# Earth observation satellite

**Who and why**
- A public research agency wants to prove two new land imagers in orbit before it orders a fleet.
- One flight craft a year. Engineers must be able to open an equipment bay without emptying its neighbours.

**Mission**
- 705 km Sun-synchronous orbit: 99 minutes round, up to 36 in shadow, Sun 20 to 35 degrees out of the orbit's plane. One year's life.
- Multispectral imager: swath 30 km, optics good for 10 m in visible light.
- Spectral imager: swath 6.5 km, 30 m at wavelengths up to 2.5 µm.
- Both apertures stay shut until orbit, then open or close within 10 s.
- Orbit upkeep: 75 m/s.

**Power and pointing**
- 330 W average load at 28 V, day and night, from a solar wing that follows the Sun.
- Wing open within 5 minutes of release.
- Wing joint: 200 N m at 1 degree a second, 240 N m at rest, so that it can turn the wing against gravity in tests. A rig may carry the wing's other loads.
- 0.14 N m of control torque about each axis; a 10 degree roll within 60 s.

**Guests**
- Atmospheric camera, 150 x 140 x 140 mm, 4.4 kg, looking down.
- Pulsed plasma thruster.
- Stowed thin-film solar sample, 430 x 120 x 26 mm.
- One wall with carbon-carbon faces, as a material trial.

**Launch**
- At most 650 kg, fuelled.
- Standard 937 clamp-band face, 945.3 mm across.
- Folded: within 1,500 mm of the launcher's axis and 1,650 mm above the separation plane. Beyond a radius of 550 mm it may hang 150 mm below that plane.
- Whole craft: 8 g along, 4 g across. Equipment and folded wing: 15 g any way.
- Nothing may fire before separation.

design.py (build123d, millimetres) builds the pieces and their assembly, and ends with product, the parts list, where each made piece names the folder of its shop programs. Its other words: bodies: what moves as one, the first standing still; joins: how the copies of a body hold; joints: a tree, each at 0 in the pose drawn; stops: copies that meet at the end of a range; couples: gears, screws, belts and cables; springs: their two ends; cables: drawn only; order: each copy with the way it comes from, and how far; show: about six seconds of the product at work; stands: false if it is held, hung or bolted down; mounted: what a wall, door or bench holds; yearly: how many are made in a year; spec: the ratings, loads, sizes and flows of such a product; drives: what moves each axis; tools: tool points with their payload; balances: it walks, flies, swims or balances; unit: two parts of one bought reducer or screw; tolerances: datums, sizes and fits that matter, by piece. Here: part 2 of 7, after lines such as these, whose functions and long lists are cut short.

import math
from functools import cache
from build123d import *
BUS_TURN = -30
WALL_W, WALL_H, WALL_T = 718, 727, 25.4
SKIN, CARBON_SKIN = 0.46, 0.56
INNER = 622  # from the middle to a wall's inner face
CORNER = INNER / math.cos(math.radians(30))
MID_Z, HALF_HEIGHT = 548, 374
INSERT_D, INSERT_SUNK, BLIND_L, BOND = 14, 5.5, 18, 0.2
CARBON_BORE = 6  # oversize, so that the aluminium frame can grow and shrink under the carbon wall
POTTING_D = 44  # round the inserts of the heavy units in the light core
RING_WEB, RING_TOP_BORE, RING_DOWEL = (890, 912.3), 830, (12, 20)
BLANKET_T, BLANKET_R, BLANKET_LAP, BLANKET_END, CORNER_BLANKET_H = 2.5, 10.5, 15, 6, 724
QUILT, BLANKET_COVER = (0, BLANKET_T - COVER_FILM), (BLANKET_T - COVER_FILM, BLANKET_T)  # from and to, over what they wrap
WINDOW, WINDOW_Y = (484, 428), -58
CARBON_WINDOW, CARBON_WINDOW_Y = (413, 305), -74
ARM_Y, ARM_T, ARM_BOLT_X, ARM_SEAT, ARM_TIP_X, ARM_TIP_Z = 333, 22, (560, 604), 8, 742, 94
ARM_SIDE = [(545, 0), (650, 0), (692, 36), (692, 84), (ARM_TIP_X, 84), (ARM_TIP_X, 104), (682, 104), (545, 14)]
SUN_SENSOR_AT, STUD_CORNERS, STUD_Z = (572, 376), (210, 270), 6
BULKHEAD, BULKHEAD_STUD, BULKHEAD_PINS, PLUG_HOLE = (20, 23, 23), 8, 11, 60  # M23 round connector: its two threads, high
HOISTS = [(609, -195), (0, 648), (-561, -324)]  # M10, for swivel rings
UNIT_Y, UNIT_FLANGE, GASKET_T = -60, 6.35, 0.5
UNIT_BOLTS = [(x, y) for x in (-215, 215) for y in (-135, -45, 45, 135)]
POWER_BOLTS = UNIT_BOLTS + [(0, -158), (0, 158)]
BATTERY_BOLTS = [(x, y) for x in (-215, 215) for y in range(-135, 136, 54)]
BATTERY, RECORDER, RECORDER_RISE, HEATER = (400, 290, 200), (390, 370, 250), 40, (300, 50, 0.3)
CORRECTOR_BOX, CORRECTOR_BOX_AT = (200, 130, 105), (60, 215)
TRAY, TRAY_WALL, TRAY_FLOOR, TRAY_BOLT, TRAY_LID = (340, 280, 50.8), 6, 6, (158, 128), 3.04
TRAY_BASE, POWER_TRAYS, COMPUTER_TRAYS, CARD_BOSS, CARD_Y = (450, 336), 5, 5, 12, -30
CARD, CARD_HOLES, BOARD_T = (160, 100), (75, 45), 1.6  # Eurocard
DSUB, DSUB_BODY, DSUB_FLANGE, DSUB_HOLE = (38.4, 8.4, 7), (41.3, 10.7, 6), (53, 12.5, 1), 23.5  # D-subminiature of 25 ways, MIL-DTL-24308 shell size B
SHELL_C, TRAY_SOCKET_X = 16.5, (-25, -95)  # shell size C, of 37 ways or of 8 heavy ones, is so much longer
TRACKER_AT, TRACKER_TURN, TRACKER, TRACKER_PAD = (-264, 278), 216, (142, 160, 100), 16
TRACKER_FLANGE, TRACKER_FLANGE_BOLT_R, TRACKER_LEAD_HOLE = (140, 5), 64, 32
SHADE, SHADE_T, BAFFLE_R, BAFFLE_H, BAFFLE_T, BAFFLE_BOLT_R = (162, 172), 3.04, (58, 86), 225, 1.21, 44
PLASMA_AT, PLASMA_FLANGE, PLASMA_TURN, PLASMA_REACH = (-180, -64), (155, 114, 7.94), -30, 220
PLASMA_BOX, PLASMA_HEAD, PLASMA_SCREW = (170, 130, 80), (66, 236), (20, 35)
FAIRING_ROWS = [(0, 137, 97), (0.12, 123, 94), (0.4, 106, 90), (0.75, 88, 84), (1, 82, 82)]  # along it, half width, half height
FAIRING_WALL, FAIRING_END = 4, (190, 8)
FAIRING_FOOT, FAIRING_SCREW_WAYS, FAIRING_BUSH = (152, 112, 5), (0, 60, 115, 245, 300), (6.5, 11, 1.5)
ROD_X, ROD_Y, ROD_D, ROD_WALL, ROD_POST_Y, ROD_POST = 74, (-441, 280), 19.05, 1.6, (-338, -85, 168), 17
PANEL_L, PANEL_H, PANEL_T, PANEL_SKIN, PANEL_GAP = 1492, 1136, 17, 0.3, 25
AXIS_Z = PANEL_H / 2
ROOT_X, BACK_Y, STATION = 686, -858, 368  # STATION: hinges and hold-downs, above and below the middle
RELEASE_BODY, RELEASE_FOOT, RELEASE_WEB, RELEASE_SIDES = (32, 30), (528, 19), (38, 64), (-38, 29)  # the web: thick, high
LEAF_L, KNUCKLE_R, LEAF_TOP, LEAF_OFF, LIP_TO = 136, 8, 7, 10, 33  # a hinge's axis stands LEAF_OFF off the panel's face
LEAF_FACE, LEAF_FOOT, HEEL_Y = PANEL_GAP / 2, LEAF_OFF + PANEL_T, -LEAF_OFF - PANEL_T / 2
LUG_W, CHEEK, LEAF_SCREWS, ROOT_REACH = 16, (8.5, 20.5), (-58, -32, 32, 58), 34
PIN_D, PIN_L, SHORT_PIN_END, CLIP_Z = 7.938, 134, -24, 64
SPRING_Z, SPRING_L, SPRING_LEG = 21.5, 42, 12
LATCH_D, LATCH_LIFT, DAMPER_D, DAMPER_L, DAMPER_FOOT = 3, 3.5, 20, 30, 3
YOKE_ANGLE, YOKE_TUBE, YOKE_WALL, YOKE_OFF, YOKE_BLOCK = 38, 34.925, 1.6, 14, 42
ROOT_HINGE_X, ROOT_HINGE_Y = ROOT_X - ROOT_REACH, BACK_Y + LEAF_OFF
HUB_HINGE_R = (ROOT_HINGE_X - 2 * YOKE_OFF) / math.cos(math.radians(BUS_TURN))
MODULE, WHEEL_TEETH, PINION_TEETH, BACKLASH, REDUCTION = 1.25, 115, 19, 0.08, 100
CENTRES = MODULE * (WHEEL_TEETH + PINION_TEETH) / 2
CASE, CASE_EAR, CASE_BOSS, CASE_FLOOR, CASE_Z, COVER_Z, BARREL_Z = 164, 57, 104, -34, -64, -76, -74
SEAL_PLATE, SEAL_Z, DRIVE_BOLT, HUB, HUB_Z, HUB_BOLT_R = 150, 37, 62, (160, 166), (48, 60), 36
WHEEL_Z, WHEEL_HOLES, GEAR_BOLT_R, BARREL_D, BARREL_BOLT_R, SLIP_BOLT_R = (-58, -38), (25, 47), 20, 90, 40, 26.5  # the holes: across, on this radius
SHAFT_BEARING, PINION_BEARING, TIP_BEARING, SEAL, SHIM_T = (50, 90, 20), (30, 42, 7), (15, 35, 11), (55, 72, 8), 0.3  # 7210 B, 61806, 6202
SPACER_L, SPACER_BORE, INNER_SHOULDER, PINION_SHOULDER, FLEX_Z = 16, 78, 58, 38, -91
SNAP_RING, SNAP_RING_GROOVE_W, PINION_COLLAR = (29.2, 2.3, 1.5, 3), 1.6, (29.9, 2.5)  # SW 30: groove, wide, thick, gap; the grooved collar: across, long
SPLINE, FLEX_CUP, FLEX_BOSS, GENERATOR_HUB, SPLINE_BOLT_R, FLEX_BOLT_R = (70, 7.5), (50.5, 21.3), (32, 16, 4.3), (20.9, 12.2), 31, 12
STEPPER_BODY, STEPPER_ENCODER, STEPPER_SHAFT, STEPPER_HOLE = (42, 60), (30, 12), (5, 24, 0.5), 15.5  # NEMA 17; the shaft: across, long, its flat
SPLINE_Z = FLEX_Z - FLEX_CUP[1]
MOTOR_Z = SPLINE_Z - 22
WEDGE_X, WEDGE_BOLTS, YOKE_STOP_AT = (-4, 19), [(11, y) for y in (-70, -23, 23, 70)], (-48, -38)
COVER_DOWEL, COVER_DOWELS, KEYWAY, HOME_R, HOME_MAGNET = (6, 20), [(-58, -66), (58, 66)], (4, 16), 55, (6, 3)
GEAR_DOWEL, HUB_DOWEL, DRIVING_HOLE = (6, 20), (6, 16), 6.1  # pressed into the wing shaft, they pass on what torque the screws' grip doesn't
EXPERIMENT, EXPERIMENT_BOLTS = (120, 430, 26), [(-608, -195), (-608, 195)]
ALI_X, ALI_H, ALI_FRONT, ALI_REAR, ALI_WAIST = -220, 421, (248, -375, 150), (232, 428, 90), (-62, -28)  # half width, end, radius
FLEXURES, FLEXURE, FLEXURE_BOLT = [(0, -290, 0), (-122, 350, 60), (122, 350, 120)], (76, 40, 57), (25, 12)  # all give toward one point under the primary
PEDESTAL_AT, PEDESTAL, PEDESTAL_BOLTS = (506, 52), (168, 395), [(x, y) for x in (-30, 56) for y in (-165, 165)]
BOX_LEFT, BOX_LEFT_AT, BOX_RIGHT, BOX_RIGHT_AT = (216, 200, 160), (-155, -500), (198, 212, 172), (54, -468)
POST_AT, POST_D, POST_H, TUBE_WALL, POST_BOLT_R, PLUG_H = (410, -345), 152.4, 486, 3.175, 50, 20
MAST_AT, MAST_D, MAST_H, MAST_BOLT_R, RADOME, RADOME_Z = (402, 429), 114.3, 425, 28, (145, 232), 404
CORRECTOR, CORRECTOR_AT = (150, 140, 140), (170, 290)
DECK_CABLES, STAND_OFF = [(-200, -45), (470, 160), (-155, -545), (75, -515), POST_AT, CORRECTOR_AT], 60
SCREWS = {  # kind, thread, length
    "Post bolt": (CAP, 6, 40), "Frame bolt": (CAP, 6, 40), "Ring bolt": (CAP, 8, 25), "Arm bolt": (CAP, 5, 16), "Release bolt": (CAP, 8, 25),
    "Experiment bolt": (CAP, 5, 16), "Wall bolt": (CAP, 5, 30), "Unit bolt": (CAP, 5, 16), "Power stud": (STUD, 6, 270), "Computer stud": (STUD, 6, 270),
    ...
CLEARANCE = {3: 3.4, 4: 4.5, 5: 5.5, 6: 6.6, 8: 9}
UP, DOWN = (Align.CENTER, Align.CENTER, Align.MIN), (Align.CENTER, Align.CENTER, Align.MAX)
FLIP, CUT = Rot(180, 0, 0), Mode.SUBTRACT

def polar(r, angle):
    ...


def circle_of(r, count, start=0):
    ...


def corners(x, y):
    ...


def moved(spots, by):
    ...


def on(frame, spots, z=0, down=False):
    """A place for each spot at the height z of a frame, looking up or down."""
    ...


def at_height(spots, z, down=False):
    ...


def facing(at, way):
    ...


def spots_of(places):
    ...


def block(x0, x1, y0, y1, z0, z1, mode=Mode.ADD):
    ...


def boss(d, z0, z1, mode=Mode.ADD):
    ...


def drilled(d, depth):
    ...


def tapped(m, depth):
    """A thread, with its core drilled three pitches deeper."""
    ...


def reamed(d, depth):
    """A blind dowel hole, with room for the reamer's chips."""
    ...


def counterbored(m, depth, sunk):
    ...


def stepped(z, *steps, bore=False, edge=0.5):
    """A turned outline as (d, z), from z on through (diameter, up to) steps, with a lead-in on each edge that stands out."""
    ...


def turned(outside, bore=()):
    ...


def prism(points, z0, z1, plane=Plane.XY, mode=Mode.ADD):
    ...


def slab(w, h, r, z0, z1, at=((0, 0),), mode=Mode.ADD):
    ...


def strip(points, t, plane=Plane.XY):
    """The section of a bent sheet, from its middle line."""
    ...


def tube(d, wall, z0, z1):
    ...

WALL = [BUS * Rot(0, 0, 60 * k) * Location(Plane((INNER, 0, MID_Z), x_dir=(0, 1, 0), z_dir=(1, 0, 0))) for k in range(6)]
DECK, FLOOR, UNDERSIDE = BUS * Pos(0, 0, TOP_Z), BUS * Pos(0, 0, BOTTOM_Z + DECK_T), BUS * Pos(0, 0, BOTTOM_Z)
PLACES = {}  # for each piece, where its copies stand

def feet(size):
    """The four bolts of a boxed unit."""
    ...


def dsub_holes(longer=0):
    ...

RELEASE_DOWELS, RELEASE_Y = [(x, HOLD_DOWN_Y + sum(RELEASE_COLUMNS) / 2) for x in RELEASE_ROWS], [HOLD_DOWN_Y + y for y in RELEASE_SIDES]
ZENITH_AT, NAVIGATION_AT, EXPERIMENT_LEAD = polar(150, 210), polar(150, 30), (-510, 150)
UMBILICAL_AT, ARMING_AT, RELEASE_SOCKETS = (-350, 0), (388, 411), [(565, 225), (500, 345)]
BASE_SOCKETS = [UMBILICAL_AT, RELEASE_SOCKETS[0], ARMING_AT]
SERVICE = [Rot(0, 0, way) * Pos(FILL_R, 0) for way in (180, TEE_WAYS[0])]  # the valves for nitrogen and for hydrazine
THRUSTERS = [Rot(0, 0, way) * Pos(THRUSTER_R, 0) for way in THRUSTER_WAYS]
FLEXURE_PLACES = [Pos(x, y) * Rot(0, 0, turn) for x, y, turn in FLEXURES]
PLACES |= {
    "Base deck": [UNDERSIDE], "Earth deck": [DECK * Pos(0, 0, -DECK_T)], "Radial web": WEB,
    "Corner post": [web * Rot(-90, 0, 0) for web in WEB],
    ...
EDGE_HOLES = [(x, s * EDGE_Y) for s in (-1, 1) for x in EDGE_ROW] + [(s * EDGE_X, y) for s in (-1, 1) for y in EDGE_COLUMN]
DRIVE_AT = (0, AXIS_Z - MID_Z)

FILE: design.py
TRACKER_BOLTS, PLASMA_BOLTS = circle_of(36, 4, 45), feet(PLASMA_BOX)
TRACKER_PAD_SCREWS = [polar(TRACKER_FLANGE_BOLT_R, TRACKER_TURN + way) for way in (-30, 30, 150, 210)]
ROD_POSTS = [(ROD_X, y) for y in ROD_POST_Y]
CALORIMETER_AT, CALORIMETER = (275, -72), (64, 128, 24)
# For each kind of wall: inserts right through, blind from inside, blind from outside; then openings (x, y, d)
WALL_HOLES = {
    "Drive": (moved(corners(DRIVE_BOLT, DRIVE_BOLT), DRIVE_AT), [], [], [(*DRIVE_AT, CASE_BOSS + 1)]),
    "Standard": ([], moved(UNIT_BOLTS, (0, UNIT_Y)), [], []),
    "Carbon": ([], moved(POWER_BOLTS, (0, UNIT_Y)) + moved(feet(CORRECTOR_BOX), CORRECTOR_BOX_AT), corners(295, 300) + corners(295, 170), []),
    "Battery": ([], moved(BATTERY_BOLTS, (0, UNIT_Y)), moved(TRACKER_PAD_SCREWS, TRACKER_AT), [(*TRACKER_AT, TRACKER_LEAD_HOLE)]),
    "Thruster": (moved(PLASMA_BOLTS, PLASMA_AT), [], ROD_POSTS, [(*PLASMA_AT, 30)]),
}
POTTED = {"Standard": moved(UNIT_BOLTS, (0, UNIT_Y)), "Carbon": moved(POWER_BOLTS, (0, UNIT_Y))}
BAYS = ["Drive", "Standard", "Standard", "Carbon", "Battery", "Thruster"]


def skin_t(kind):
    return CARBON_SKIN if kind == "Carbon" else SKIN


def wall_layer(kind, z0, z1):
    through, inside, outside, openings = WALL_HOLES[kind]
    block(-WALL_W / 2, WALL_W / 2, -WALL_H / 2, WALL_H / 2, z0, z1)
    for spots, a, b in ((EDGE_HOLES + through, 0, WALL_T), (inside, 0, BLIND_L), (outside, WALL_T - BLIND_L, WALL_T)):
        if spots and a < z1 and b > z0:
            with Locations(*spots):
                boss(INSERT_D + BOND, a, b, CUT)
    for x, y, d in openings:
        with Locations((x, y)):
            boss(d, 0, WALL_T, CUT)


@cache
def make_inner_skin(kind):
    with BuildPart() as skin:
        wall_layer(kind, 0, skin_t(kind))
    return skin.part


@cache
def make_outer_skin(kind):
    with BuildPart() as skin:
        wall_layer(kind, WALL_T - skin_t(kind), WALL_T)
    return skin.part


@cache
def make_wall_core(kind):
    with BuildPart() as core:
        wall_layer(kind, skin_t(kind), WALL_T - skin_t(kind))
        if kind in POTTED:
            with at_height(POTTED[kind], WALL_T):
                drilled(POTTING_D, WALL_T)
    return core.part


@cache
def make_potting(kind):  # it fills the cells from skin to skin
    with BuildPart() as potting:
        boss(POTTING_D, skin_t(kind), WALL_T - skin_t(kind))
        boss(INSERT_D + BOND, 0, BLIND_L, CUT)
    return potting.part


EDGE_INSERT = stepped(0, (INSERT_D, WALL_T), edge=0.3), stepped(0, (CLEARANCE[5], WALL_T - INSERT_SUNK), (9.5, WALL_T), bore=True, edge=0.3)
CARBON_INSERT = EDGE_INSERT[0], stepped(0, (CARBON_BORE, WALL_T - INSERT_SUNK), (9.5, WALL_T), bore=True, edge=0.1)
BLIND_INSERT = stepped(-BLIND_L, (INSERT_D, 0), edge=0.3)


@cache
def make_edge_insert():
    with BuildPart() as insert:
        turned(*EDGE_INSERT)
    return insert.part


@cache
def make_carbon_edge_insert():
    with BuildPart() as insert:
        turned(*CARBON_INSERT)
    return insert.part


@cache
def make_blind_insert():
    with BuildPart() as insert:
        turned(BLIND_INSERT)
        tapped(5, 12)
    return insert.part


@cache
def make_wall_blanket(kind, layer=BLANKET_COVER):
    y, z, r = (size + sum(layer) / 2 for size in (HALF_HEIGHT - BLANKET_T, WALL_T, BLANKET_R - BLANKET_T))
    with BuildPart() as blanket:
        extrude(strip([(-y, BLANKET_END), (-y, z, r), (y, z, r), (y, BLANKET_END)], layer[1] - layer[0], Plane.YZ), WALL_W / 2, both=True)
        with BuildSketch(Plane.XY.offset(WALL_T)):
            if kind == "Drive":
                with Locations(DRIVE_AT):
                    Rectangle(SEAL_PLATE + 2, SEAL_PLATE + 2)
            elif kind == "Thruster":
                with Locations(PLASMA_AT):
                    Ellipse(PLASMA_FLANGE[0] + 1, PLASMA_FLANGE[1] + 1)
                with Locations(*ROD_POSTS):
                    Circle(7)
            elif kind == "Carbon":
                with Locations((0, CARBON_WINDOW_Y)):
                    Rectangle(*CARBON_WINDOW)
                with Locations(CALORIMETER_AT):
                    Rectangle(CALORIMETER[0] + 2, CALORIMETER[1] + 2)
            else:
                with Locations((0, WINDOW_Y)):
                    Rectangle(*WINDOW)
                if kind == "Battery":
                    with Locations(TRACKER_AT):
                        Circle(TRACKER_FLANGE[0] / 2 + 1)
        extrude(amount=BLANKET_T, mode=CUT)
        if kind == "Drive":  # it passes the upper release bracket
            block(RELEASE_Y[0] - 1, RELEASE_Y[1] + 1, HALF_HEIGHT - 19, HALF_HEIGHT, 0, WALL_T + BLANKET_T, CUT)
    return blanket.part


@cache
def make_corner_blanket(layer=BLANKET_COVER):
    r = WALL_T + BLANKET_T + sum(layer) / 2
    ends = [spots_of([Rot(0, 0, 30 * s) * Pos(INNER + r, -s * (WALL_W / 2 - 24))])[0] for s in (-1, 1)]
    with BuildPart() as blanket:
        extrude(strip([ends[0], (CORNER + r / math.cos(math.radians(30)), 0, r), ends[1]], layer[1] - layer[0]), CORNER_BLANKET_H / 2, both=True)
    return blanket.part


def blanket_hexagon():
    outline = RegularPolygon(INNER + BLANKET_LAP, 6, major_radius=False, rotation=30, mode=Mode.PRIVATE)
    add(outline.face().fillet_2d(BLANKET_LAP, outline.vertices()))
    with Locations(*[(ARM_SIDE[0][0] + 99, y) for y in (-ARM_Y, ARM_Y)]):
        Rectangle(200, ARM_T + 2, mode=CUT)
    with Locations((RELEASE_FOOT[0] + 99, sum(RELEASE_Y) / 2)):
        Rectangle(200, RELEASE_Y[1] - RELEASE_Y[0] + 4, mode=CUT)


@cache
def make_deck_blanket(layer=BLANKET_COVER):
    with BuildPart() as blanket:
        with BuildSketch(Plane.XY.offset(layer[0])):
            blanket_hexagon()
            with Locations(*[Pos(ALI_X, 0) * p for p in FLEXURE_PLACES]):
                Rectangle(FLEXURE[0] + 2, FLEXURE[1] + 2, mode=CUT)
            for size, at in ((PEDESTAL, PEDESTAL_AT), (BOX_LEFT, BOX_LEFT_AT), (BOX_RIGHT, BOX_RIGHT_AT), (CORRECTOR, CORRECTOR_AT)):
                with Locations(at):
                    Rectangle(size[0] + 3, size[1] + 3, mode=CUT)
            for d, at in ((POST_D, POST_AT), (MAST_D, MAST_AT), (PLUG_HOLE, DECK_CABLES[0]), (30, RELEASE_SOCKETS[1]), *[(10, spot) for spot in HOISTS]):
                with Locations(at):
                    Circle(d / 2 + 1, mode=CUT)
        extrude(amount=layer[1] - layer[0])
    return blanket.part


@cache
def make_base_blanket(layer=BLANKET_COVER):
    with BuildPart() as blanket:
        with BuildSketch(Plane.XY.offset(-layer[1])):
            blanket_hexagon()
            Circle(RING_WEB[1] / 2 + 1, mode=CUT)
            with Locations(*BASE_SOCKETS[1:]):
                Circle(20, mode=CUT)
            with Locations(*corners(*SUN_SENSOR_AT)):
                Circle(6, mode=CUT)
            with Locations((-616 + EXPERIMENT[0] / 2, 0)):
                Rectangle(EXPERIMENT[0] + 2, EXPERIMENT[1] + 2, mode=CUT)
        extrude(amount=layer[1] - layer[0])
    return blanket.part


@cache
def make_ring_blanket(layer=BLANKET_COVER):
    with BuildPart() as blanket:
        boss(RING_TOP_BORE - 2, -layer[1], -layer[0])
        with Locations(*spots_of(SERVICE), UMBILICAL_AT, ZENITH_AT, NAVIGATION_AT):
            drilled(40, BLANKET_T)
        with Locations(*spots_of(THRUSTERS)):  # 35 clear of their heat shields
            drilled(100, BLANKET_T)
    return blanket.part


for kind in WALL_HOLES:
    walls = [wall for wall, bay in zip(WALL, BAYS) if bay == kind]
    PLACES |= {f"{kind} {layer}": walls for layer in ("inner skin", "core", "outer skin", "wall quilt", "wall blanket")}
WALL_INSERTS = [(on(wall, EDGE_HOLES + WALL_HOLES[bay][0]), on(wall, WALL_HOLES[bay][1], 0, True) + on(wall, WALL_HOLES[bay][2], WALL_T)) for wall, bay in zip(WALL, BAYS)]
PLACES |= {
    "Edge insert": [p for (through, _), bay in zip(WALL_INSERTS, BAYS) if bay != "Carbon" for p in through],
    "Carbon edge insert": WALL_INSERTS[BAYS.index("Carbon")][0], "Blind insert": [p for _, blind in WALL_INSERTS for p in blind],
    "Wall bolt": [p for wall in WALL for p in on(wall, EDGE_HOLES, WALL_T - INSERT_SUNK)],
    **{f"{name} {layer}": places for layer in ("quilt", "blanket")
       for name, places in (("Corner", PLACES["Corner post"]), ("Deck", [DECK]), ("Base", [UNDERSIDE]), ("Ring", [UNDERSIDE]))},
    **{f"{kind} potting": [p for wall in PLACES[f"{kind} core"] for p in on(wall, spots)] for kind, spots in POTTED.items()},
}


# On the walls: electronics, star tracker, plasma thruster, vent rod

CARD_BOLTS = moved(corners(*CARD_HOLES), (0, CARD_Y))
CONVERTER, CONVERTER_AT = (200, 60, 26), (0, 85)
CONVERTER_BOLTS = corners(92, 22)
TRAY_SOCKETS = [Pos(x, TRAY[1] / 2, TRAY[2] - 6.5) * Rot(-90, 0, 0) for x in TRAY_SOCKET_X]
SOCKET_CUT = (DSUB_BODY[0] + 0.6, DSUB_BODY[1] + 0.6)


@cache
def make_tray_base():
    with BuildPart() as base:
        slab(*TRAY_BASE, 8, 0, UNIT_FLANGE)
        with at_height(POWER_BOLTS, UNIT_FLANGE):
            drilled(CLEARANCE[5], UNIT_FLANGE)
        with at_height(corners(*TRAY_BOLT), UNIT_FLANGE):
            drilled(6, UNIT_FLANGE)
    return base.part


@cache
def make_tray():
    w, h, tall = TRAY
    with BuildPart() as tray:
        slab(w, h, 8, 0, tall)
        with BuildSketch(Plane.XY.offset(TRAY_FLOOR)) as room:
            Rectangle(w - 2 * TRAY_WALL, h - 2 * TRAY_WALL)
            with Locations(*corners(w / 2, h / 2)):
                Rectangle(60, 60, mode=CUT)
            fillet(room.vertices(), 8)
        extrude(amount=tall, mode=CUT)
        with Locations(*CARD_BOLTS):
            boss(7, TRAY_FLOOR, CARD_BOSS)
        with at_height(CARD_BOLTS, CARD_BOSS):
            tapped(3, 8)
        with at_height(corners(*TRAY_BOLT), tall):
            drilled(CLEARANCE[6], tall)
        with at_height(moved(CONVERTER_BOLTS, CONVERTER_AT), TRAY_FLOOR):
            drilled(3, TRAY_FLOOR)
        for socket, longer in zip(TRAY_SOCKETS, (0, SHELL_C)):
            with Locations(socket):
                block(-(SOCKET_CUT[0] + longer) / 2, (SOCKET_CUT[0] + longer) / 2, -SOCKET_CUT[1], SOCKET_CUT[1] / 2, -2 * TRAY_WALL, 0, CUT)
                with Locations(*dsub_holes(longer)):
                    drilled(3, TRAY_WALL)
    return tray.part


@cache
def make_converter():
    with BuildPart() as unit:
        slab(*CONVERTER[:2], 3, 0, CONVERTER[2])
        with at_height(CONVERTER_BOLTS, CONVERTER[2]):
            drilled(CLEARANCE[3], CONVERTER[2])
    return unit.part


@cache
def make_tray_lid():
    with BuildPart() as lid:
        slab(*TRAY[:2], 8, 0, TRAY_LID)
        with at_height(corners(*TRAY_BOLT), TRAY_LID):
            drilled(CLEARANCE[6], TRAY_LID)
    return lid.part


@cache
def make_card():
    with BuildPart() as board:
        Box(*CARD, BOARD_T, align=UP)
        with at_height(corners(*CARD_HOLES), BOARD_T):
            drilled(3.2, BOARD_T)
    return board.part


@cache
def plain_unit(size, r=3):
    with BuildPart() as unit:
        slab(size[0], size[1], r, 0, size[2])
    return unit.part


@cache
def make_gasket(size, bolts):
    with BuildPart() as gasket:
        slab(*size, 5, 0, GASKET_T)
        with at_height(bolts, GASKET_T):
            drilled(6, GASKET_T)
    return gasket.part


TRACKER_PAD_PROFILE = stepped(0, TRACKER_FLANGE, (98, TRACKER_PAD)), stepped(0, (TRACKER_LEAD_HOLE, TRACKER_PAD), bore=True)
BAFFLE_BOLTS = circle_of(BAFFLE_BOLT_R, 4, 45)
BAFFLE_MANDREL = [(30, 0), (BAFFLE_R[0], 0, 4), (BAFFLE_R[1], BAFFLE_H)]


@cache
def make_tracker_pad():
    with BuildPart() as pad:
        turned(*TRACKER_PAD_PROFILE)
        with at_height(TRACKER_BOLTS, 0, True):
            counterbored(5, TRACKER_PAD, 6)
        with at_height(TRACKER_PAD_SCREWS, TRACKER_FLANGE[1]):
            drilled(CLEARANCE[5], TRACKER_FLANGE[1])
    return pad.part


TRACKER_FRONT = Rot(0, 0, TRACKER_TURN) * Location(Plane((TRACKER[2] / 2, 0, TRACKER[1] / 2), x_dir=(0, 1, 0), z_dir=(1, 0, 0)))

@cache
def make_star_tracker():
    with BuildPart() as tracker:
        with Locations(TRACKER_FRONT):
            Box(*TRACKER, align=DOWN)
        chamfer(tracker.edges(), 3)
        with Locations(TRACKER_FRONT):
            drilled(50, 12)
        with Locations(*on(TRACKER_FRONT, BAFFLE_BOLTS)):
            drilled(4, 10)
        with at_height(TRACKER_BOLTS, 0, True):
            drilled(5, 12)
    return tracker.part


@cache
def make_tracker_shade():
    with BuildPart() as shade:
        slab(*SHADE, 3, 0, SHADE_T)
        boss(60, 0, SHADE_T, CUT)
        with at_height(BAFFLE_BOLTS, SHADE_T):
            drilled(CLEARANCE[4], SHADE_T)
    return shade.part


@cache
def make_tracker_radiator():
    with BuildPart() as plate:
        slab(TRACKER[0] - 8, TRACKER[1] - 8, 2, 0, SHADE_T)
    return plate.part


@cache
def make_tracker_baffle():
    with BuildPart() as baffle:
        revolve(strip(BAFFLE_MANDREL, BAFFLE_T, Plane.XZ), Axis.Z)
        with at_height(BAFFLE_BOLTS, BAFFLE_T):
            drilled(CLEARANCE[4], 2 * BAFFLE_T)
    return baffle.part


FAIRING_SCREWS = [(polar(FAIRING_FOOT[0] - 7.5, way)[0], polar(FAIRING_FOOT[1] - 7.5, way)[1]) for way in FAIRING_SCREW_WAYS]


@cache
def make_plasma_flange():
    with BuildPart() as flange:
        with BuildSketch():
            Ellipse(*PLASMA_FLANGE[:2])
            Circle(70, mode=CUT)  # a key reaches the head's screws through it
            with Locations(*PLASMA_BOLTS):
                Circle(5 / 2, mode=CUT)
            with Locations(*FAIRING_SCREWS):
                Circle(4 / 2, mode=CUT)
        extrude(amount=PLASMA_FLANGE[2])
    return flange.part


FAIRING_TIP = Rot(0, PLASMA_TURN, 0) * Pos(0, 0, PLASMA_REACH)


def fairing_body(wall):
    sections = []
    for along, a, b in FAIRING_ROWS:
        with BuildSketch(Plane(Pos(FAIRING_TIP.position * along) * Rot(0, PLASMA_TURN * along, 0))) as section:
            Ellipse(a - wall + 0.01, b - wall)
        sections.append(section.sketch.face())
    return sections


@cache
def make_plasma_fairing():
    with BuildPart() as fairing:
        loft(fairing_body(0))
        with BuildSketch():
            Ellipse(*FAIRING_FOOT[:2])
            with Locations(*[Pos(x, y) * Rot(0, 0, math.degrees(math.atan2(y, x))) for x, y in FAIRING_SCREWS]):
                SlotCenterToCenter(2, FAIRING_BUSH[0] + 0.4, mode=CUT)  # the nylon grows and shrinks along them by 0.5
        extrude(amount=FAIRING_FOOT[2])
        loft(fairing_body(FAIRING_WALL), mode=CUT)
        with Locations(FAIRING_TIP):
            boss(FAIRING_END[0], -1, FAIRING_END[1])
            boss(16, -2, FAIRING_END[1], CUT)
        with Locations(*on(FAIRING_TIP, corners(*PLASMA_SCREW), FAIRING_END[1])):
            drilled(CLEARANCE[5], FAIRING_END[1] + 2)
    return fairing.part


BUSH = (stepped(-FAIRING_FOOT[2], (FAIRING_BUSH[0], 0), FAIRING_BUSH[1:], edge=0.2),
        stepped(-FAIRING_FOOT[2], (CLEARANCE[4], FAIRING_BUSH[2]), bore=True, edge=0.2))


@cache
def make_fairing_bush():  # it takes the screw's force, so that the foot can slide
    with BuildPart() as bush:
        turned(*BUSH)
    return bush.part


@cache
def make_plasma_head():
    w, tall = PLASMA_HEAD
    with BuildPart() as head:
        block(-w / 2 + 3, w / 2 - 3, -tall / 2, tall / 2, 0, w - 4)
        for y0, y1 in ((-tall / 2, -46), (46, tall / 2)):
            block(-w / 2, w / 2, y0, y1, 0, w)
        with at_height(corners(*PLASMA_SCREW), 0, True):
            drilled(5, 10)
    return head.part


HORN = [(52, 0), (88, 38), (88, 40)], [(30, 0), (56, 38), (56, 40)]


@cache
def make_plasma_horn():
    with BuildPart() as horn:
        turned(*HORN)
    return horn.part


@cache
def make_vent_rod():
    with BuildPart() as rod:
        tube(ROD_D, ROD_WALL, *ROD_Y)
        with Locations(*[facing((0, ROD_D / 2, y), (0, 1, 0)) for y in ROD_POST_Y]):
            drilled(CLEARANCE[5], ROD_D)
            drilled(ROD_SPIGOT + 0.2, ROD_D / 2)
    return rod.part


ROD_SPIGOT = 8  # it reaches the far wall, so that the screw doesn't crush the tube
ROD_POST_TOP = ROD_POST + ROD_D / 2 + math.sqrt((ROD_D / 2 - ROD_WALL) ** 2 - (ROD_SPIGOT / 2) ** 2)
ROD_POST_PROFILE = stepped(0, (12, ROD_POST), (ROD_SPIGOT, ROD_POST_TOP), edge=0), stepped(0, (CLEARANCE[5], ROD_POST_TOP), bore=True, edge=0)


@cache
def make_rod_post():
    with BuildPart() as post:
        turned(*ROD_POST_PROFILE)
    return post.part


def inside(bay, at=(0, UNIT_Y), lift=0):
    """A frame on a wall's inner face, looking into the bus."""
    return WALL[bay] * Pos(*at, -lift) * Rot(0, 180, 0)


STACKS = [(inside(3, lift=GASKET_T), POWER_TRAYS), (inside(1), COMPUTER_TRAYS)]
TRAYS = [base * Pos(0, 0, UNIT_FLANGE + k * TRAY[2]) for base, count in STACKS for k in range(count)]
TRAY_LIDS = [base * Pos(0, 0, UNIT_FLANGE + count * TRAY[2]) for base, count in STACKS]
CARDS = [tray * Pos(0, CARD_Y, CARD_BOSS) for tray in TRAYS]
CONVERTERS = [tray * Pos(*CONVERTER_AT, TRAY_FLOOR) for tray in TRAYS]
SWITCHING = POWER_TRAYS + 1  # so many trays hold a power board, the computer's first among them
SIGNAL_SOCKETS, LONG_SOCKETS = ([tray * socket for tray in TRAYS] for socket in TRAY_SOCKETS)
TRACKER_BASE, PLASMA_BASE = WALL[4] * Pos(*TRACKER_AT), WALL[5] * Pos(*PLASMA_AT)
TRACKER_FACE = TRACKER_BASE * Pos(0, 0, WALL_T + TRACKER_PAD) * TRACKER_FRONT
FAIRING = PLASMA_BASE * Pos(0, 0, WALL_T + PLASMA_FLANGE[2])
HEAD_PLACE = FAIRING * FAIRING_TIP * Pos(0, 0, FAIRING_END[1])
PLACES |= {
    "Tray base": [base for base, _ in STACKS], "Tray": TRAYS, "Tray lid": TRAY_LIDS,
    "Power stud": on(STACKS[0][0], corners(*TRAY_BOLT), SCREWS["Power stud"][2] + 0.2), "Computer stud": on(STACKS[1][0], corners(*TRAY_BOLT), SCREWS["Computer stud"][2] + 0.2),
    "Stack nut": [p for lid in TRAY_LIDS for p in on(lid, corners(*TRAY_BOLT), TRAY_LID)],
    "Card screw": [p for card in CARDS for p in on(card, corners(*CARD_HOLES), BOARD_T)],
    "Power board": CARDS[:SWITCHING], "Stepper board": CARDS[SWITCHING:-2], "Processor card": CARDS[-2:],
    "Array regulator": CONVERTERS[:1], "Battery relay": CONVERTERS[1:2], "Converter": CONVERTERS[2:],
    "Converter screw": [p for unit in CONVERTERS for p in on(unit, CONVERTER_BOLTS, CONVERTER[2])],
    "Tray socket": SIGNAL_SOCKETS, "Bus socket": LONG_SOCKETS[:SWITCHING], "Jumper socket": LONG_SOCKETS[SWITCHING:],
    "Socket screw": [p for pair in zip(SIGNAL_SOCKETS, LONG_SOCKETS) for socket, longer in zip(pair, (0, SHELL_C)) for p in on(socket, dsub_holes(longer), DSUB_FLANGE[2])],
    "Power gasket": [inside(3)], "Corrector gasket": [inside(3, CORRECTOR_BOX_AT)], "Corrector electronics": [inside(3, CORRECTOR_BOX_AT, GASKET_T)],
    "Wall heater": [inside(3, (0, -280))], "Calorimeter": [WALL[3] * Pos(*CALORIMETER_AT, WALL_T)],
    "Recorder": [inside(2, (0, UNIT_Y + RECORDER_RISE))], "Battery": [inside(4)], "Battery heater": [inside(4, (0, 2 * UNIT_Y), BATTERY[2])],
    "Unit bolt": [p for bay in (1, 2) for p in on(inside(bay), UNIT_BOLTS, UNIT_FLANGE)] + on(inside(4), BATTERY_BOLTS, UNIT_FLANGE)
    + on(STACKS[0][0], POWER_BOLTS, UNIT_FLANGE) + on(inside(3, CORRECTOR_BOX_AT, GASKET_T), feet(CORRECTOR_BOX), UNIT_FLANGE),
    "Tracker pad": [TRACKER_BASE * Pos(0, 0, WALL_T)], "Star tracker": [TRACKER_BASE * Pos(0, 0, WALL_T + TRACKER_PAD)],
    "Tracker bolt": on(TRACKER_BASE, TRACKER_BOLTS, WALL_T + 6, True), "Tracker pad screw": on(TRACKER_BASE, TRACKER_PAD_SCREWS, WALL_T + TRACKER_FLANGE[1]),
    "Tracker shade": [TRACKER_FACE], "Tracker radiator": [TRACKER_FACE * Pos(0, 0, -TRACKER[2]) * FLIP],
    "Tracker baffle": [TRACKER_FACE * Pos(0, 0, SHADE_T + BAFFLE_T / 2)], "Baffle screw": on(TRACKER_FACE, BAFFLE_BOLTS, SHADE_T + BAFFLE_T),
    "Plasma electronics": [inside(5, PLASMA_AT)], "Plasma bolt": on(inside(5, PLASMA_AT), PLASMA_BOLTS, UNIT_FLANGE),
    "Plasma flange": [PLASMA_BASE * Pos(0, 0, WALL_T)], "Plasma fairing": [FAIRING], "Plasma head": [HEAD_PLACE],
    "Fairing bush": on(FAIRING, FAIRING_SCREWS, FAIRING_FOOT[2]), "Fairing screw": on(FAIRING, FAIRING_SCREWS, FAIRING_FOOT[2] + FAIRING_BUSH[2]),
    "Plasma horn": [HEAD_PLACE * facing((0, s * PLASMA_HEAD[1] / 2, PLASMA_HEAD[0] / 2), (0, s, 0)) for s in (-1, 1)],
    "Head screw": on(FAIRING * FAIRING_TIP, corners(*PLASMA_SCREW), -1, True),
    "Vent rod": [WALL[5] * Pos(ROD_X, 0, WALL_T + ROD_POST + ROD_D / 2) * Rot(-90, 0, 0)], "Rod post": on(WALL[5], ROD_POSTS, WALL_T),
    "Rod screw": on(WALL[5], ROD_POSTS, WALL_T + ROD_POST + ROD_D),
}


# Wing drive: stepper, strain wave set and spur stage, 605 to 1


def gear_outline(teeth, z):
    """Involute teeth of 20 degrees, the first one on +X."""
    r = MODULE * teeth / 2
    base, root, tip = r * math.cos(math.radians(20)), r - 1.25 * MODULE, r + MODULE

    def half_angle(radius):
        roll = math.acos(min(base / radius, 1))
        return math.degrees((math.pi * MODULE - 2 * BACKLASH) / (4 * r) + math.tan(math.radians(20)) - math.radians(20) - math.tan(roll) + roll)

    start = max(base, root + 0.3 * MODULE)
    radii = (start, (start + tip) / 2, tip)
    foot = half_angle(start) + math.degrees(0.22 * MODULE / root)
    rising, falling = ([polar(v, s * half_angle(v)) for v in radii] for s in (-1, 1))
    with BuildLine() as tooth:
        ThreePointArc(*rising)
        Line(rising[-1], falling[-1])
        ThreePointArc(*falling)
        Polyline(falling[0], polar(root, foot), polar(root, 360 / teeth - foot), polar(start, 360 / teeth - half_angle(start)))
    with BuildSketch(Plane.XY.offset(z)) as gear:
        add(Face(Wire([edge.rotate(Axis.Z, 360 * k / teeth) for k in range(teeth) for edge in tooth.edges()])))
    return gear.sketch


COVER_SCREWS = corners(70, 48) + [(0, CENTRES + CASE_EAR - 6)]
BARREL_BOLTS, SLIP_BOLTS = circle_of(BARREL_BOLT_R, 4, 45), circle_of(SLIP_BOLT_R, 3, 270)
SPLINE_BOLTS, FLEX_BOLTS = circle_of(SPLINE_BOLT_R, 12), circle_of(FLEX_BOLT_R, 8)
GEAR_BOLTS, HUB_BOLTS = circle_of(GEAR_BOLT_R, 6, 30), circle_of(HUB_BOLT_R, 4, 45)
GEAR_DOWELS, HUB_DOWELS = circle_of(GEAR_BOLT_R, 2, 60), circle_of(HUB_BOLT_R, 2)  # about the shaft's own X
SET_SCREW_Z, SET_SCREW_WAYS = SPLINE_Z - (SPLINE[1] + GENERATOR_HUB[1]) / 2, (0, 90)
SET_SCREW_HOLES = [Rot(0, 0, way) * facing((GENERATOR_HUB[0] / 2, 0, SET_SCREW_Z), (1, 0, 0)) for way in SET_SCREW_WAYS]
SEAT_Z = WALL_T - 2 * SHAFT_BEARING[2] - SPACER_L


def case_outline(z):
    with BuildSketch(Plane.XY.offset(z)) as outline:
        RectangleRounded(CASE, CASE, 14)
        with Locations((0, CENTRES)):
            Circle(CASE_EAR)
        fillet(outline.vertices().filter_by(lambda v: abs(v.Y - CASE / 2) < 0.01 and abs(v.X) < CASE_EAR + 1), 10)
    return outline.sketch


@cache
def make_drive_housing():
    with BuildPart() as housing:
        extrude(case_outline(CASE_Z), -CASE_Z)
        boss(CASE_BOSS, 0, WALL_T)
        boss(MODULE * WHEEL_TEETH + 7, CASE_Z, CASE_FLOOR, CUT)
        with Locations((0, CENTRES)):
            boss(TIP_BEARING[1] + 9, CASE_Z, CASE_FLOOR, CUT)
            boss(TIP_BEARING[1], CASE_FLOOR, CASE_FLOOR + TIP_BEARING[2], CUT)
            boss(TIP_BEARING[1] - 6, CASE_FLOOR, CASE_FLOOR + TIP_BEARING[2] + 2, CUT)
        boss(SPACER_BORE, CASE_FLOOR, WALL_T, CUT)
        boss(SHAFT_BEARING[1], SEAT_Z, WALL_T, CUT)  # one seat for both bearings, back to back, which the seal plate closes
        with at_height(corners(DRIVE_BOLT, DRIVE_BOLT), 0):
            tapped(5, 15)
        with at_height(COVER_SCREWS, CASE_Z, True):
            tapped(4, 10)
        with at_height(COVER_DOWELS, CASE_Z, True):
            reamed(COVER_DOWEL[0], COVER_DOWEL[1] / 2)
    return housing.part


@cache
def make_drive_cover():
    with BuildPart() as cover:
        extrude(case_outline(COVER_Z), CASE_Z - COVER_Z)
        boss(2 * KEYWAY[1] + 2, COVER_Z, CASE_Z, CUT)
        with Locations((0, CENTRES)):
            boss(PINION_SHOULDER, COVER_Z, CASE_Z, CUT)
            boss(BARREL_D, COVER_Z, BARREL_Z, CUT)
        with at_height(moved(BARREL_BOLTS, (0, CENTRES)), CASE_Z):
            drilled(4, CASE_Z - BARREL_Z)
        with at_height(SLIP_BOLTS, COVER_Z, True):
            tapped(3, 8)
        for d, spots in ((CLEARANCE[4], COVER_SCREWS), (COVER_DOWEL[0], COVER_DOWELS), (8, [(0, -HOME_R)])):
            with at_height(spots, CASE_Z):
                drilled(d, CASE_Z - COVER_Z)
    return cover.part


@cache
def make_seal_plate():
    with BuildPart() as plate:
        slab(SEAL_PLATE, SEAL_PLATE, 6, WALL_T, SEAL_Z)
        boss(SEAL[1] - 4, WALL_T, SEAL_Z, CUT)
        boss(SEAL[1], SEAL_Z - SEAL[2], SEAL_Z, CUT)
        with at_height(corners(DRIVE_BOLT, DRIVE_BOLT), SEAL_Z):
            counterbored(5, SEAL_Z, INSERT_SUNK)
    return plate.part


SHAFT_END, SPACER_Z = WHEEL_Z[1] + SHIM_T, (SEAT_Z + SHAFT_BEARING[2], WALL_T - SHAFT_BEARING[2])
SPACER = stepped(SPACER_Z[0], (SHAFT_BEARING[1] - 0.1, SPACER_Z[1]), edge=0.3), stepped(SPACER_Z[0], (SPACER_BORE, SPACER_Z[1]), bore=True, edge=0.3)
INNER_SPACER = stepped(SPACER_Z[0], (INNER_SHOULDER, SPACER_Z[1]), edge=0.3), stepped(SPACER_Z[0], (SHAFT_BEARING[0] + 0.1, SPACER_Z[1]), bore=True, edge=0.3)
SHAFT = stepped(SHAFT_END, (49.99, WALL_T), (55, 40), (90, HUB_Z[0]), (40, HUB_Z[0] + 3)), stepped(SHAFT_END, (28, HUB_Z[0] + 3), bore=True)
GEAR_SEAT = SHAFT_BEARING[0] + 0.02  # ground after hardening
GEAR_BLANK = stepped(WHEEL_Z[0], (MODULE * (WHEEL_TEETH + 2), WHEEL_Z[1]), (INNER_SHOULDER, SEAT_Z), edge=0.1), stepped(WHEEL_Z[0], (28, WHEEL_Z[1]), (GEAR_SEAT, SEAT_Z), bore=True, edge=0.3)
PINION_Z = (WHEEL_Z[0], WHEEL_Z[1] + 1)
JOURNAL, JOURNAL_Z = PINION_BEARING[0] + 0.01, (BARREL_Z - PINION_BEARING[2], BARREL_Z)  # k5, ground after hardening
TIP, TIP_Z = TIP_BEARING[0] - 0.01, (CASE_FLOOR - 0.3, CASE_FLOOR + TIP_BEARING[2])  # g6, ground: it floats in its bearing
PINION_NECK, PINION_GROOVE = (20, BARREL_Z + PINION_COLLAR[1], PINION_Z[0]), (SNAP_RING[0], BARREL_Z, BARREL_Z + SNAP_RING_GROOVE_W)
PINION_BLANK = stepped(FLEX_Z - 3.5, (FLEX_BOSS[1] - 0.02, FLEX_Z), (FLEX_BOSS[0] + 1, JOURNAL_Z[0]), (JOURNAL, BARREL_Z), (PINION_COLLAR[0], PINION_NECK[1]),
                       (MODULE * (PINION_TEETH + 2), PINION_Z[1]), (PINION_NECK[0], TIP_Z[0]), (TIP, TIP_Z[1]), edge=0.3)
BARREL = (stepped(SPLINE_Z - 3, (BARREL_D - 0.04, BARREL_Z)),
          stepped(SPLINE_Z - 3, (SPLINE[0] + 0.02, SPLINE_Z), (FLEX_CUP[0] + 2.5, FLEX_Z + 2), (PINION_SHOULDER, JOURNAL_Z[0]), (PINION_BEARING[1], BARREL_Z), bore=True, edge=0.3))
MOTOR_CUP = stepped(MOTOR_Z, (BARREL_D, SPLINE_Z - 3)), stepped(MOTOR_Z, (22.05, MOTOR_Z + 4), (SPLINE[0] + 0.04, SPLINE_Z - 3), bore=True, edge=0.3)
CLAMP_RING = (*FLEX_BOSS[:2], 1.9)
CLAMP_Z = FLEX_Z - FLEX_BOSS[2] - CLAMP_RING[2]


@cache
def make_wing_shaft():
    with BuildPart() as shaft:
        turned(*SHAFT)
        with at_height(GEAR_BOLTS, SHAFT_END, True):
            tapped(4, 12)
        with at_height(GEAR_DOWELS, SHAFT_END, True):
            drilled(GEAR_DOWEL[0], GEAR_DOWEL[1] / 2 + 1)
        for d, spots in ((6, HUB_BOLTS), (HUB_DOWEL[0], HUB_DOWELS)):
            with at_height(spots, HUB_Z[0]):
                drilled(d, 8)
    return shaft.part


@cache
def make_bearing_spacer():
    with BuildPart() as spacer:
        turned(*SPACER)
    return spacer.part


@cache
def make_inner_spacer():  # lapped to the outer one's length, so that the matched bearings have their preload when the gear clamps them
    with BuildPart() as spacer:
        turned(*INNER_SPACER)
    return spacer.part


@cache
def make_preload_shim():  # lapped at assembly, so that the gear seats on the shaft as it clamps the bearings
    with BuildPart() as shim:
        tube(49, 10, WHEEL_Z[1], SHAFT_END)
        for m, spots in ((4, GEAR_BOLTS), (GEAR_DOWEL[0], GEAR_DOWELS)):
            with at_height(spots, SHAFT_END):
                drilled(CLEARANCE[m], SHIM_T)
    return shim.part


@cache
def make_main_gear():
    with BuildPart() as gear:
        extrude(gear_outline(WHEEL_TEETH, WHEEL_Z[0]), WHEEL_Z[1] - WHEEL_Z[0], (0, 0, 1))
        boss(60, *WHEEL_Z, CUT)
        turned([(60, WHEEL_Z[0]), (60, WHEEL_Z[1]), *GEAR_BLANK[0][-3:]], GEAR_BLANK[1])
        for d, spots in ((CLEARANCE[4], GEAR_BOLTS), (DRIVING_HOLE, GEAR_DOWELS), (WHEEL_HOLES[0], circle_of(WHEEL_HOLES[1], 6, 30))):
            with at_height(spots, WHEEL_Z[1]):
                drilled(d, WHEEL_Z[1] - WHEEL_Z[0])
        block(0, KEYWAY[1], -KEYWAY[0] / 2, KEYWAY[0] / 2, *WHEEL_Z, CUT)
        with at_height([(-HOME_R, 0)], WHEEL_Z[0], True):
            drilled(HOME_MAGNET[0] + 0.1, HOME_MAGNET[1])
    return gear.part


@cache
def make_home_magnet():
    with BuildPart() as magnet:
        boss(HOME_MAGNET[0], 0, HOME_MAGNET[1])
    return magnet.part


@cache
def make_home_sensor():  # its face stands 2 from the magnet
    with BuildPart() as sensor:
        boss(8, COVER_Z - WHEEL_Z[0] + 2, 0)
        prism(circle_of(13 / math.sqrt(3), 6), 0, 5)
        boss(10, 0, 18)
    return sensor.part


@cache
def make_pinion():  # it runs in a bearing on each side of its teeth
    d, z0, _ = PINION_NECK
    with BuildPart() as pinion:
        turned([p for p in PINION_BLANK if p[1] <= z0][:-1] + [(d, z0)] + [p for p in PINION_BLANK if p[1] > PINION_Z[1]])
        boss(2 * JOURNAL, *PINION_GROOVE[1:], CUT)
        boss(*PINION_GROOVE)
        extrude(gear_outline(PINION_TEETH, PINION_Z[0]), PINION_Z[1] - PINION_Z[0], (0, 0, 1))
        with at_height(FLEX_BOLTS, FLEX_Z, True):
            tapped(3, 7)
    return pinion.part


@cache
def make_snap_ring():  # behind the pinion's bearing, it takes the strain wave set's thrust and the launch
    bore, wide, t, gap = SNAP_RING
    with BuildPart() as ring:
        tube(bore + 2 * wide, wide, 0, t)
        block(0, bore, -gap / 2, gap / 2, 0, t, CUT)
    return ring.part


@cache
def make_reducer_barrel():
    with BuildPart() as barrel:
        turned(*BARREL)
        with at_height(SPLINE_BOLTS, SPLINE_Z, True):
            tapped(3, 10)
        with at_height(BARREL_BOLTS, BARREL_Z):
            drilled(CLEARANCE[4], 50)
    return barrel.part


@cache
def make_motor_cup():
    with BuildPart() as cup:
        turned(*MOTOR_CUP)
        with at_height(BARREL_BOLTS, MOTOR_Z, True):
            drilled(CLEARANCE[4], 30)
        with at_height(corners(STEPPER_HOLE, STEPPER_HOLE), MOTOR_Z, True):
            drilled(CLEARANCE[3], 4)
        with Locations(*[Rot(0, 0, way) * facing((BARREL_D / 2, 0, SET_SCREW_Z), (1, 0, 0)) for way in SET_SCREW_WAYS]):
            drilled(5, 12)
    return cup.part


@cache
def make_clamp_ring():
    with BuildPart() as ring:
        tube(CLAMP_RING[0], (CLAMP_RING[0] - CLAMP_RING[1]) / 2, 0, CLAMP_RING[2])
        with at_height(FLEX_BOLTS, CLAMP_RING[2]):
            drilled(CLEARANCE[3], CLAMP_RING[2])
    return ring.part


@cache
def make_circular_spline():
    d, wide = SPLINE
    with BuildPart() as spline:
        tube(d, (d - FLEX_CUP[0] - 0.4) / 2, SPLINE_Z - wide, SPLINE_Z)
        with at_height(SPLINE_BOLTS, SPLINE_Z):
            drilled(3.5, wide)
    return spline.part


@cache
def make_flexspline():
    d, rim, (hub, bore, thick) = FLEX_CUP[0], SPLINE_Z - SPLINE[1], FLEX_BOSS
    with BuildPart() as cup:
        turned([(d, rim), (d, FLEX_Z - 2.4), (d - 4.5, FLEX_Z - 0.3), (hub, FLEX_Z - 0.3), (hub, FLEX_Z)],
               [(d - 1.8, rim), (d - 1.8, FLEX_Z - 2.7), (d - 5.5, FLEX_Z - 0.9), (hub, FLEX_Z - 0.9), (hub, FLEX_Z - thick), (bore, FLEX_Z - thick), (bore, FLEX_Z)])
        with at_height(FLEX_BOLTS, FLEX_Z):
            drilled(3.5, thick)
    return cup.part


@cache
def make_wave_generator():
    hub, long = GENERATOR_HUB
    with BuildPart() as plug:
        boss(FLEX_CUP[0] - 2, SPLINE_Z - SPLINE[1] + 0.3, SPLINE_Z)
        boss(hub, SPLINE_Z - long, SPLINE_Z)
        boss(STEPPER_SHAFT[0], SPLINE_Z - long, SPLINE_Z, CUT)
        with Locations(*SET_SCREW_HOLES):
            drilled(3, hub / 2 - 1.3)
    return plug.part


@cache
def make_stepper_case():
    wide, long = STEPPER_BODY
    with BuildPart() as case:
        slab(wide, wide, 4, -long, 0)
        boss(22, 0, 2)
        boss(STEPPER_ENCODER[0], -long - STEPPER_ENCODER[1], -long)
        boss(STEPPER_SHAFT[0] + 0.2, -long - 2, 2, CUT)
        with at_height(corners(STEPPER_HOLE, STEPPER_HOLE), 0):
            drilled(3, 5)
    return case.part


@cache
def make_stepper_shaft():
    d, long, flat = STEPPER_SHAFT
    with BuildPart() as shaft:
        boss(d - 0.01, -STEPPER_BODY[1] - 1, long)
        block(d / 2 - flat, d, -d, d, 6, long, CUT)
    return shaft.part


@cache
def make_slip_ring_case():
    with BuildPart() as case:
        boss(62, COVER_Z - 4, COVER_Z)
        boss(44, COVER_Z - 70, COVER_Z)
        boss(20.2, COVER_Z - 60, COVER_Z, CUT)
        boss(26.1, COVER_Z - 12.05, COVER_Z - 7.95, CUT)
        with at_height(SLIP_BOLTS, COVER_Z):
            drilled(CLEARANCE[3], 4)
    return case.part


@cache
def make_slip_ring_rotor():  # it floats in the gear's bore, and is only turned by its tang
    with BuildPart() as rotor:
        boss(20, COVER_Z - 59, CASE_Z)
        boss(26, COVER_Z - 12, COVER_Z - 8)  # its own bearing
        boss(26.5, CASE_Z, WHEEL_Z[1] - 1)
        block(0.05 - KEYWAY[0] / 2, KEYWAY[0] / 2 - 0.05, 0, KEYWAY[1] - 0.75, CASE_Z, WHEEL_Z[1] - 1)
    return rotor.part


@cache
def make_wing_hub():
    with BuildPart() as hub:
        slab(*HUB, 6, *HUB_Z)
        boss(40.05, HUB_Z[0], HUB_Z[0] + 7, CUT)
        with at_height([(-12, 0)], HUB_Z[1]):
            drilled(13, 6)
        with at_height(HUB_BOLTS, HUB_Z[1]):
            counterbored(6, 12, 7)
        with at_height(WEDGE_BOLTS, HUB_Z[0], True):
            counterbored(5, 12, 6)
        for d, spots in ((8, [YOKE_STOP_AT]), (DRIVING_HOLE, [(y, x) for x, y in HUB_DOWELS])):
            with at_height(spots, HUB_Z[1]):
                drilled(d, 12)
    return hub.part


YOKE_STOP = stepped(-11, (7.95, 0), (12.7, HUB_HINGE_R - INNER + YOKE_OFF - YOKE_BLOCK / 2 - HUB_Z[1]))


@cache
def make_yoke_stop():  # the folded yoke lies on it
    with BuildPart() as stop:
        turned(YOKE_STOP)
    return stop.part


DRIVE = WALL[0] * Pos(*DRIVE_AT)
GEAR_PLACE, MOTOR_AXIS = DRIVE * Rot(0, 0, 90), DRIVE * Pos(0, CENTRES)
PINION_PLACE = MOTOR_AXIS * Rot(0, 0, 90)
# A hinge's Z is its axis; its lug's side lies along +X and folds toward +Y
YOKE = Pos(*polar(HUB_HINGE_R, BUS_TURN), AXIS_Z) * FLIP
HINGES = [YOKE * Pos(0, 0, s * LEAF_L / 2) for s in (1, -1)]
HINGES += [Pos(ROOT_HINGE_X, ROOT_HINGE_Y, AXIS_Z + s * STATION) for s in (1, -1)]
HINGES += [Pos(ROOT_X + PANEL_L + PANEL_GAP / 2, BACK_Y - LEAF_FOOT, AXIS_Z + s * STATION) * FLIP for s in (1, -1)]
HINGES += [Pos(ROOT_X + 2 * PANEL_L + 1.5 * PANEL_GAP, ROOT_HINGE_Y, AXIS_Z + s * STATION) for s in (1, -1)]
FORKS = [hinge * Rot(0, 180, 0) for hinge in HINGES]
FORKS_ON_HUB = [DRIVE.inverse() * fork for fork in FORKS[:2]]
WEDGE_SEAT = (FORKS_ON_HUB[0] * Pos(LEAF_FACE, 0)).position
WEDGE_SECTION = [(x, HUB_Z[1]) for x in WEDGE_X] + [(x, WEDGE_SEAT.Z + (x - WEDGE_SEAT.X) * math.tan(math.radians(BUS_TURN))) for x in WEDGE_X[::-1]]


def leaf_screws(x):
    """The places of a leaf's screws on the plane at x, heads toward the pin."""
    return [facing((x, HEEL_Y, z), (-1, 0, 0)) for z in LEAF_SCREWS]


@cache
def make_hub_wedge():
    with BuildPart() as wedge:
        prism(WEDGE_SECTION, -LEAF_L, LEAF_L, Plane.XZ)
        with Locations(*[fork * p for fork in FORKS_ON_HUB for p in leaf_screws(LEAF_FACE)]):
            tapped(4, 13)
        with at_height(WEDGE_BOLTS, HUB_Z[1], True):
            tapped(5, 11)
    return wedge.part

PLACES |= {
    **{name: [DRIVE] for name in ("Drive housing", "Drive cover", "Seal plate", "Slip ring case", "Slip ring rotor", "Wing hub", "Hub wedge")},
    **{name: [MOTOR_AXIS] for name in ("Reducer barrel", "Motor cup", "Circular spline", "Wave generator")},
    **{f"Shaft bearing {ring} ring": [DRIVE * Pos(0, 0, z) for z in (SEAT_Z, SPACER_Z[1])] for ring in ("inner", "outer")},
    **{f"{name} bearing {ring} ring": [MOTOR_AXIS * Pos(0, 0, z)] for name, z in (("Pinion", JOURNAL_Z[0]), ("Pinion tip", CASE_FLOOR)) for ring in ("inner", "outer")},
    "Gear dowel": on(GEAR_PLACE, GEAR_DOWELS, SHAFT_END - GEAR_DOWEL[1] / 2), "Hub dowel": on(GEAR_PLACE, HUB_DOWELS, HUB_Z[0] - HUB_DOWEL[1] / 2),
    "Bearing spacer": [DRIVE], "Inner spacer": [DRIVE], "Preload shim": [GEAR_PLACE], "Wing shaft": [GEAR_PLACE], "Main gear": [GEAR_PLACE], "Gear screw": on(GEAR_PLACE, GEAR_BOLTS, WHEEL_Z[0], True),
    "Shaft seal": [DRIVE * Pos(0, 0, SEAL_Z - 8)], "Drive bolt": on(DRIVE, corners(DRIVE_BOLT, DRIVE_BOLT), SEAL_Z - INSERT_SUNK),
    "Cover screw": on(DRIVE, COVER_SCREWS, COVER_Z, True), "Slip ring screw": on(DRIVE, SLIP_BOLTS, COVER_Z - 4, True),
    "Cover dowel": on(DRIVE, COVER_DOWELS, CASE_Z - COVER_DOWEL[1] / 2),
    "Home magnet": on(GEAR_PLACE, [(-HOME_R, 0)], WHEEL_Z[0]), "Home sensor": on(DRIVE, [(0, -HOME_R)], COVER_Z, True),
    "Pinion": [PINION_PLACE], "Pinion snap ring": [PINION_PLACE * Pos(0, 0, PINION_GROOVE[1] + 0.05)], "Flexspline": [PINION_PLACE], "Clamp ring": [PINION_PLACE * Pos(0, 0, CLAMP_Z)],
    "Flexspline screw": on(PINION_PLACE, FLEX_BOLTS, CLAMP_Z, True), "Spline screw": on(MOTOR_AXIS, SPLINE_BOLTS, SPLINE_Z - SPLINE[1], True),
    "Stepper case": [MOTOR_AXIS * Pos(0, 0, MOTOR_Z)], "Stepper shaft": [MOTOR_AXIS * Pos(0, 0, MOTOR_Z)],
    "Stepper screw": on(MOTOR_AXIS, corners(STEPPER_HOLE, STEPPER_HOLE), MOTOR_Z + 4), "Barrel screw": on(MOTOR_AXIS, BARREL_BOLTS, MOTOR_Z, True),
    "Generator set screw": [MOTOR_AXIS * Rot(0, 0, way) * facing((STEPPER_SHAFT[0] / 2 - flat + SCREWS["Generator set screw"][2], 0, SET_SCREW_Z), (1, 0, 0))
                            for way, flat in zip(SET_SCREW_WAYS, (STEPPER_SHAFT[2], 0))],
    "Yoke stop": on(DRIVE, [YOKE_STOP_AT], HUB_Z[1]), "Hub screw": on(DRIVE, HUB_BOLTS, HUB_Z[1] - 7), "Wedge screw": on(DRIVE, WEDGE_BOLTS, HUB_Z[0] + 6, True),
}


# Hinges and yoke


def leaf_plate(lip, reach=LEAF_FACE):
    if reach > LEAF_FACE:
        side = [(KNUCKLE_R, 30), (reach - 4.5, LEAF_L / 2), (reach, LEAF_L / 2)]
        prism(side + [(x, -z) for x, z in side[::-1]], LEAF_TOP, LEAF_FOOT, Plane.XZ)
    else:
        block(KNUCKLE_R, reach, -LEAF_FOOT, -LEAF_TOP, -LEAF_L / 2, LEAF_L / 2)
    if lip:
        block(reach, LIP_TO, -LEAF_OFF, -LEAF_TOP, -LEAF_L / 2, LEAF_L / 2)
    with Locations(*leaf_screws(0)):
        counterbored(4, reach, reach - 4.5)


def knuckle(z0, z1):
    """Round about the pin; its heel meets the other leaf when the hinge is open."""
    boss(2 * KNUCKLE_R, z0, z1)
    block(-KNUCKLE_R, KNUCKLE_R, -LEAF_FOOT, 0, z0, z1)


@cache
def make_fork(lip):
    with BuildPart() as fork:
        leaf_plate(lip)
        knuckle(*CHEEK)
        knuckle(-CHEEK[1], -CHEEK[0])
        boss(8, -CHEEK[1], CHEEK[1], CUT)
        with Locations((0, HEEL_Y)):
            boss(6, -CHEEK[1], -CHEEK[0], CUT)
    return fork.part


@cache
def make_lug(lip, reach=LEAF_FACE):
    top = LUG_W / 2
    with BuildPart() as lug:
        leaf_plate(lip, reach)
        knuckle(-top, top)
        boss(10, -top, top, CUT)
        with at_height([(0, HEEL_Y)], top):
            drilled(LATCH_D + 0.2, LATCH_LIFT + 1)
        prism([(-KNUCKLE_R, top - LATCH_LIFT), (-2.6, top), (-KNUCKLE_R, top)], 12, LEAF_FOOT, Plane.XZ, CUT)  # lead-in for the latch
    return lug.part


def pin_profile(short):
    return stepped(SHORT_PIN_END if short else -PIN_L / 2, (PIN_D, PIN_L / 2))


PIN_GROOVES = [(6, z, z + 0.8) for z in (-CLIP_Z - 0.8, -CHEEK[1] - 0.9, CHEEK[1] + 0.1, CLIP_Z)]  # DIN 6799, size 6: two clips hold the pin, two what sits on it


@cache
def make_hinge_pin(short):  # the short one ends before a damper
    with BuildPart() as pin:
        turned(pin_profile(short))
        for d, z0, z1 in PIN_GROOVES[short:]:
            boss(2 * PIN_D, z0, z1, CUT)
            boss(d, z0, z1)
    return pin.part


@cache
def make_clip():
    with BuildPart() as clip:
        tube(12, 3, 0, 0.7)
        prism([(0, 0), (7, -7 * 0.62), (7, 7 * 0.62)], 0, 0.7, mode=CUT)
    return clip.part


def spring_tips(wire, hand=1):
    """The ends of a spring's legs: on the fork's leaf, and on the lug's. Each seat has its hand, so that the lug's leg lies near the middle."""
    return [(side * SPRING_LEG, wire / 2 - LEAF_TOP, (SPRING_L - side * hand * (SPRING_L - wire)) / 2) for side in (-1, 1)]


@cache
def make_hinge_spring(wire, hand=1):
    with BuildPart() as spring:
        tube(2 * LEAF_TOP + 0.02, wire + 0.02, -0.01, SPRING_L + 0.01)
        with Locations(*[facing((0, y, z), (x, 0, 0)) for x, y, z in spring_tips(wire, hand)]):
            boss(wire, 0, SPRING_LEG)
    return spring.part


@cache
def make_damper_case():  # its foot lies under two of the fork's screws
    with BuildPart() as case:
        boss(DAMPER_D, 0, DAMPER_L)
        block(-KNUCKLE_R, DAMPER_FOOT - KNUCKLE_R, HEEL_Y - 5.5, -5, 0, DAMPER_L + 7)
        boss(8.1, 2, DAMPER_L, CUT)
        with Locations(*[facing((0, HEEL_Y, z + SPRING_Z + SPRING_L), (1, 0, 0)) for z in LEAF_SCREWS[:2]]):
            drilled(CLEARANCE[4], KNUCKLE_R)
    return case.part


@cache
def make_damper_rotor():  # its arm straddles the corner of the lug's leaf, which pushes it either way
    top = SPRING_Z + SPRING_L + SHORT_PIN_END - 0.5
    with BuildPart() as rotor:
        boss(8, 2.1, top)
        boss(12, DAMPER_L + 0.1, top)
        prism([(3, -1), (3, -14), (KNUCKLE_R, -14), (KNUCKLE_R, -LEAF_TOP), (SPRING_LEG, -LEAF_TOP), (SPRING_LEG, -1)], top - 5, top)
    return rotor.part


@cache
def make_latch_body():
    with BuildPart() as body:
        tube(6, (6 - LATCH_D - 0.05) / 2, 0, 20)
    return body.part


@cache
def make_latch_pin():  # its knob is pulled to fold the wing
    with BuildPart() as pin:
        turned(stepped(-LATCH_LIFT, (LATCH_D, 20), (5, 21), (3, 24), (6.5, 27), edge=0.3))
    return pin.part


TUBE_WAY = polar(1, YOKE_ANGLE)
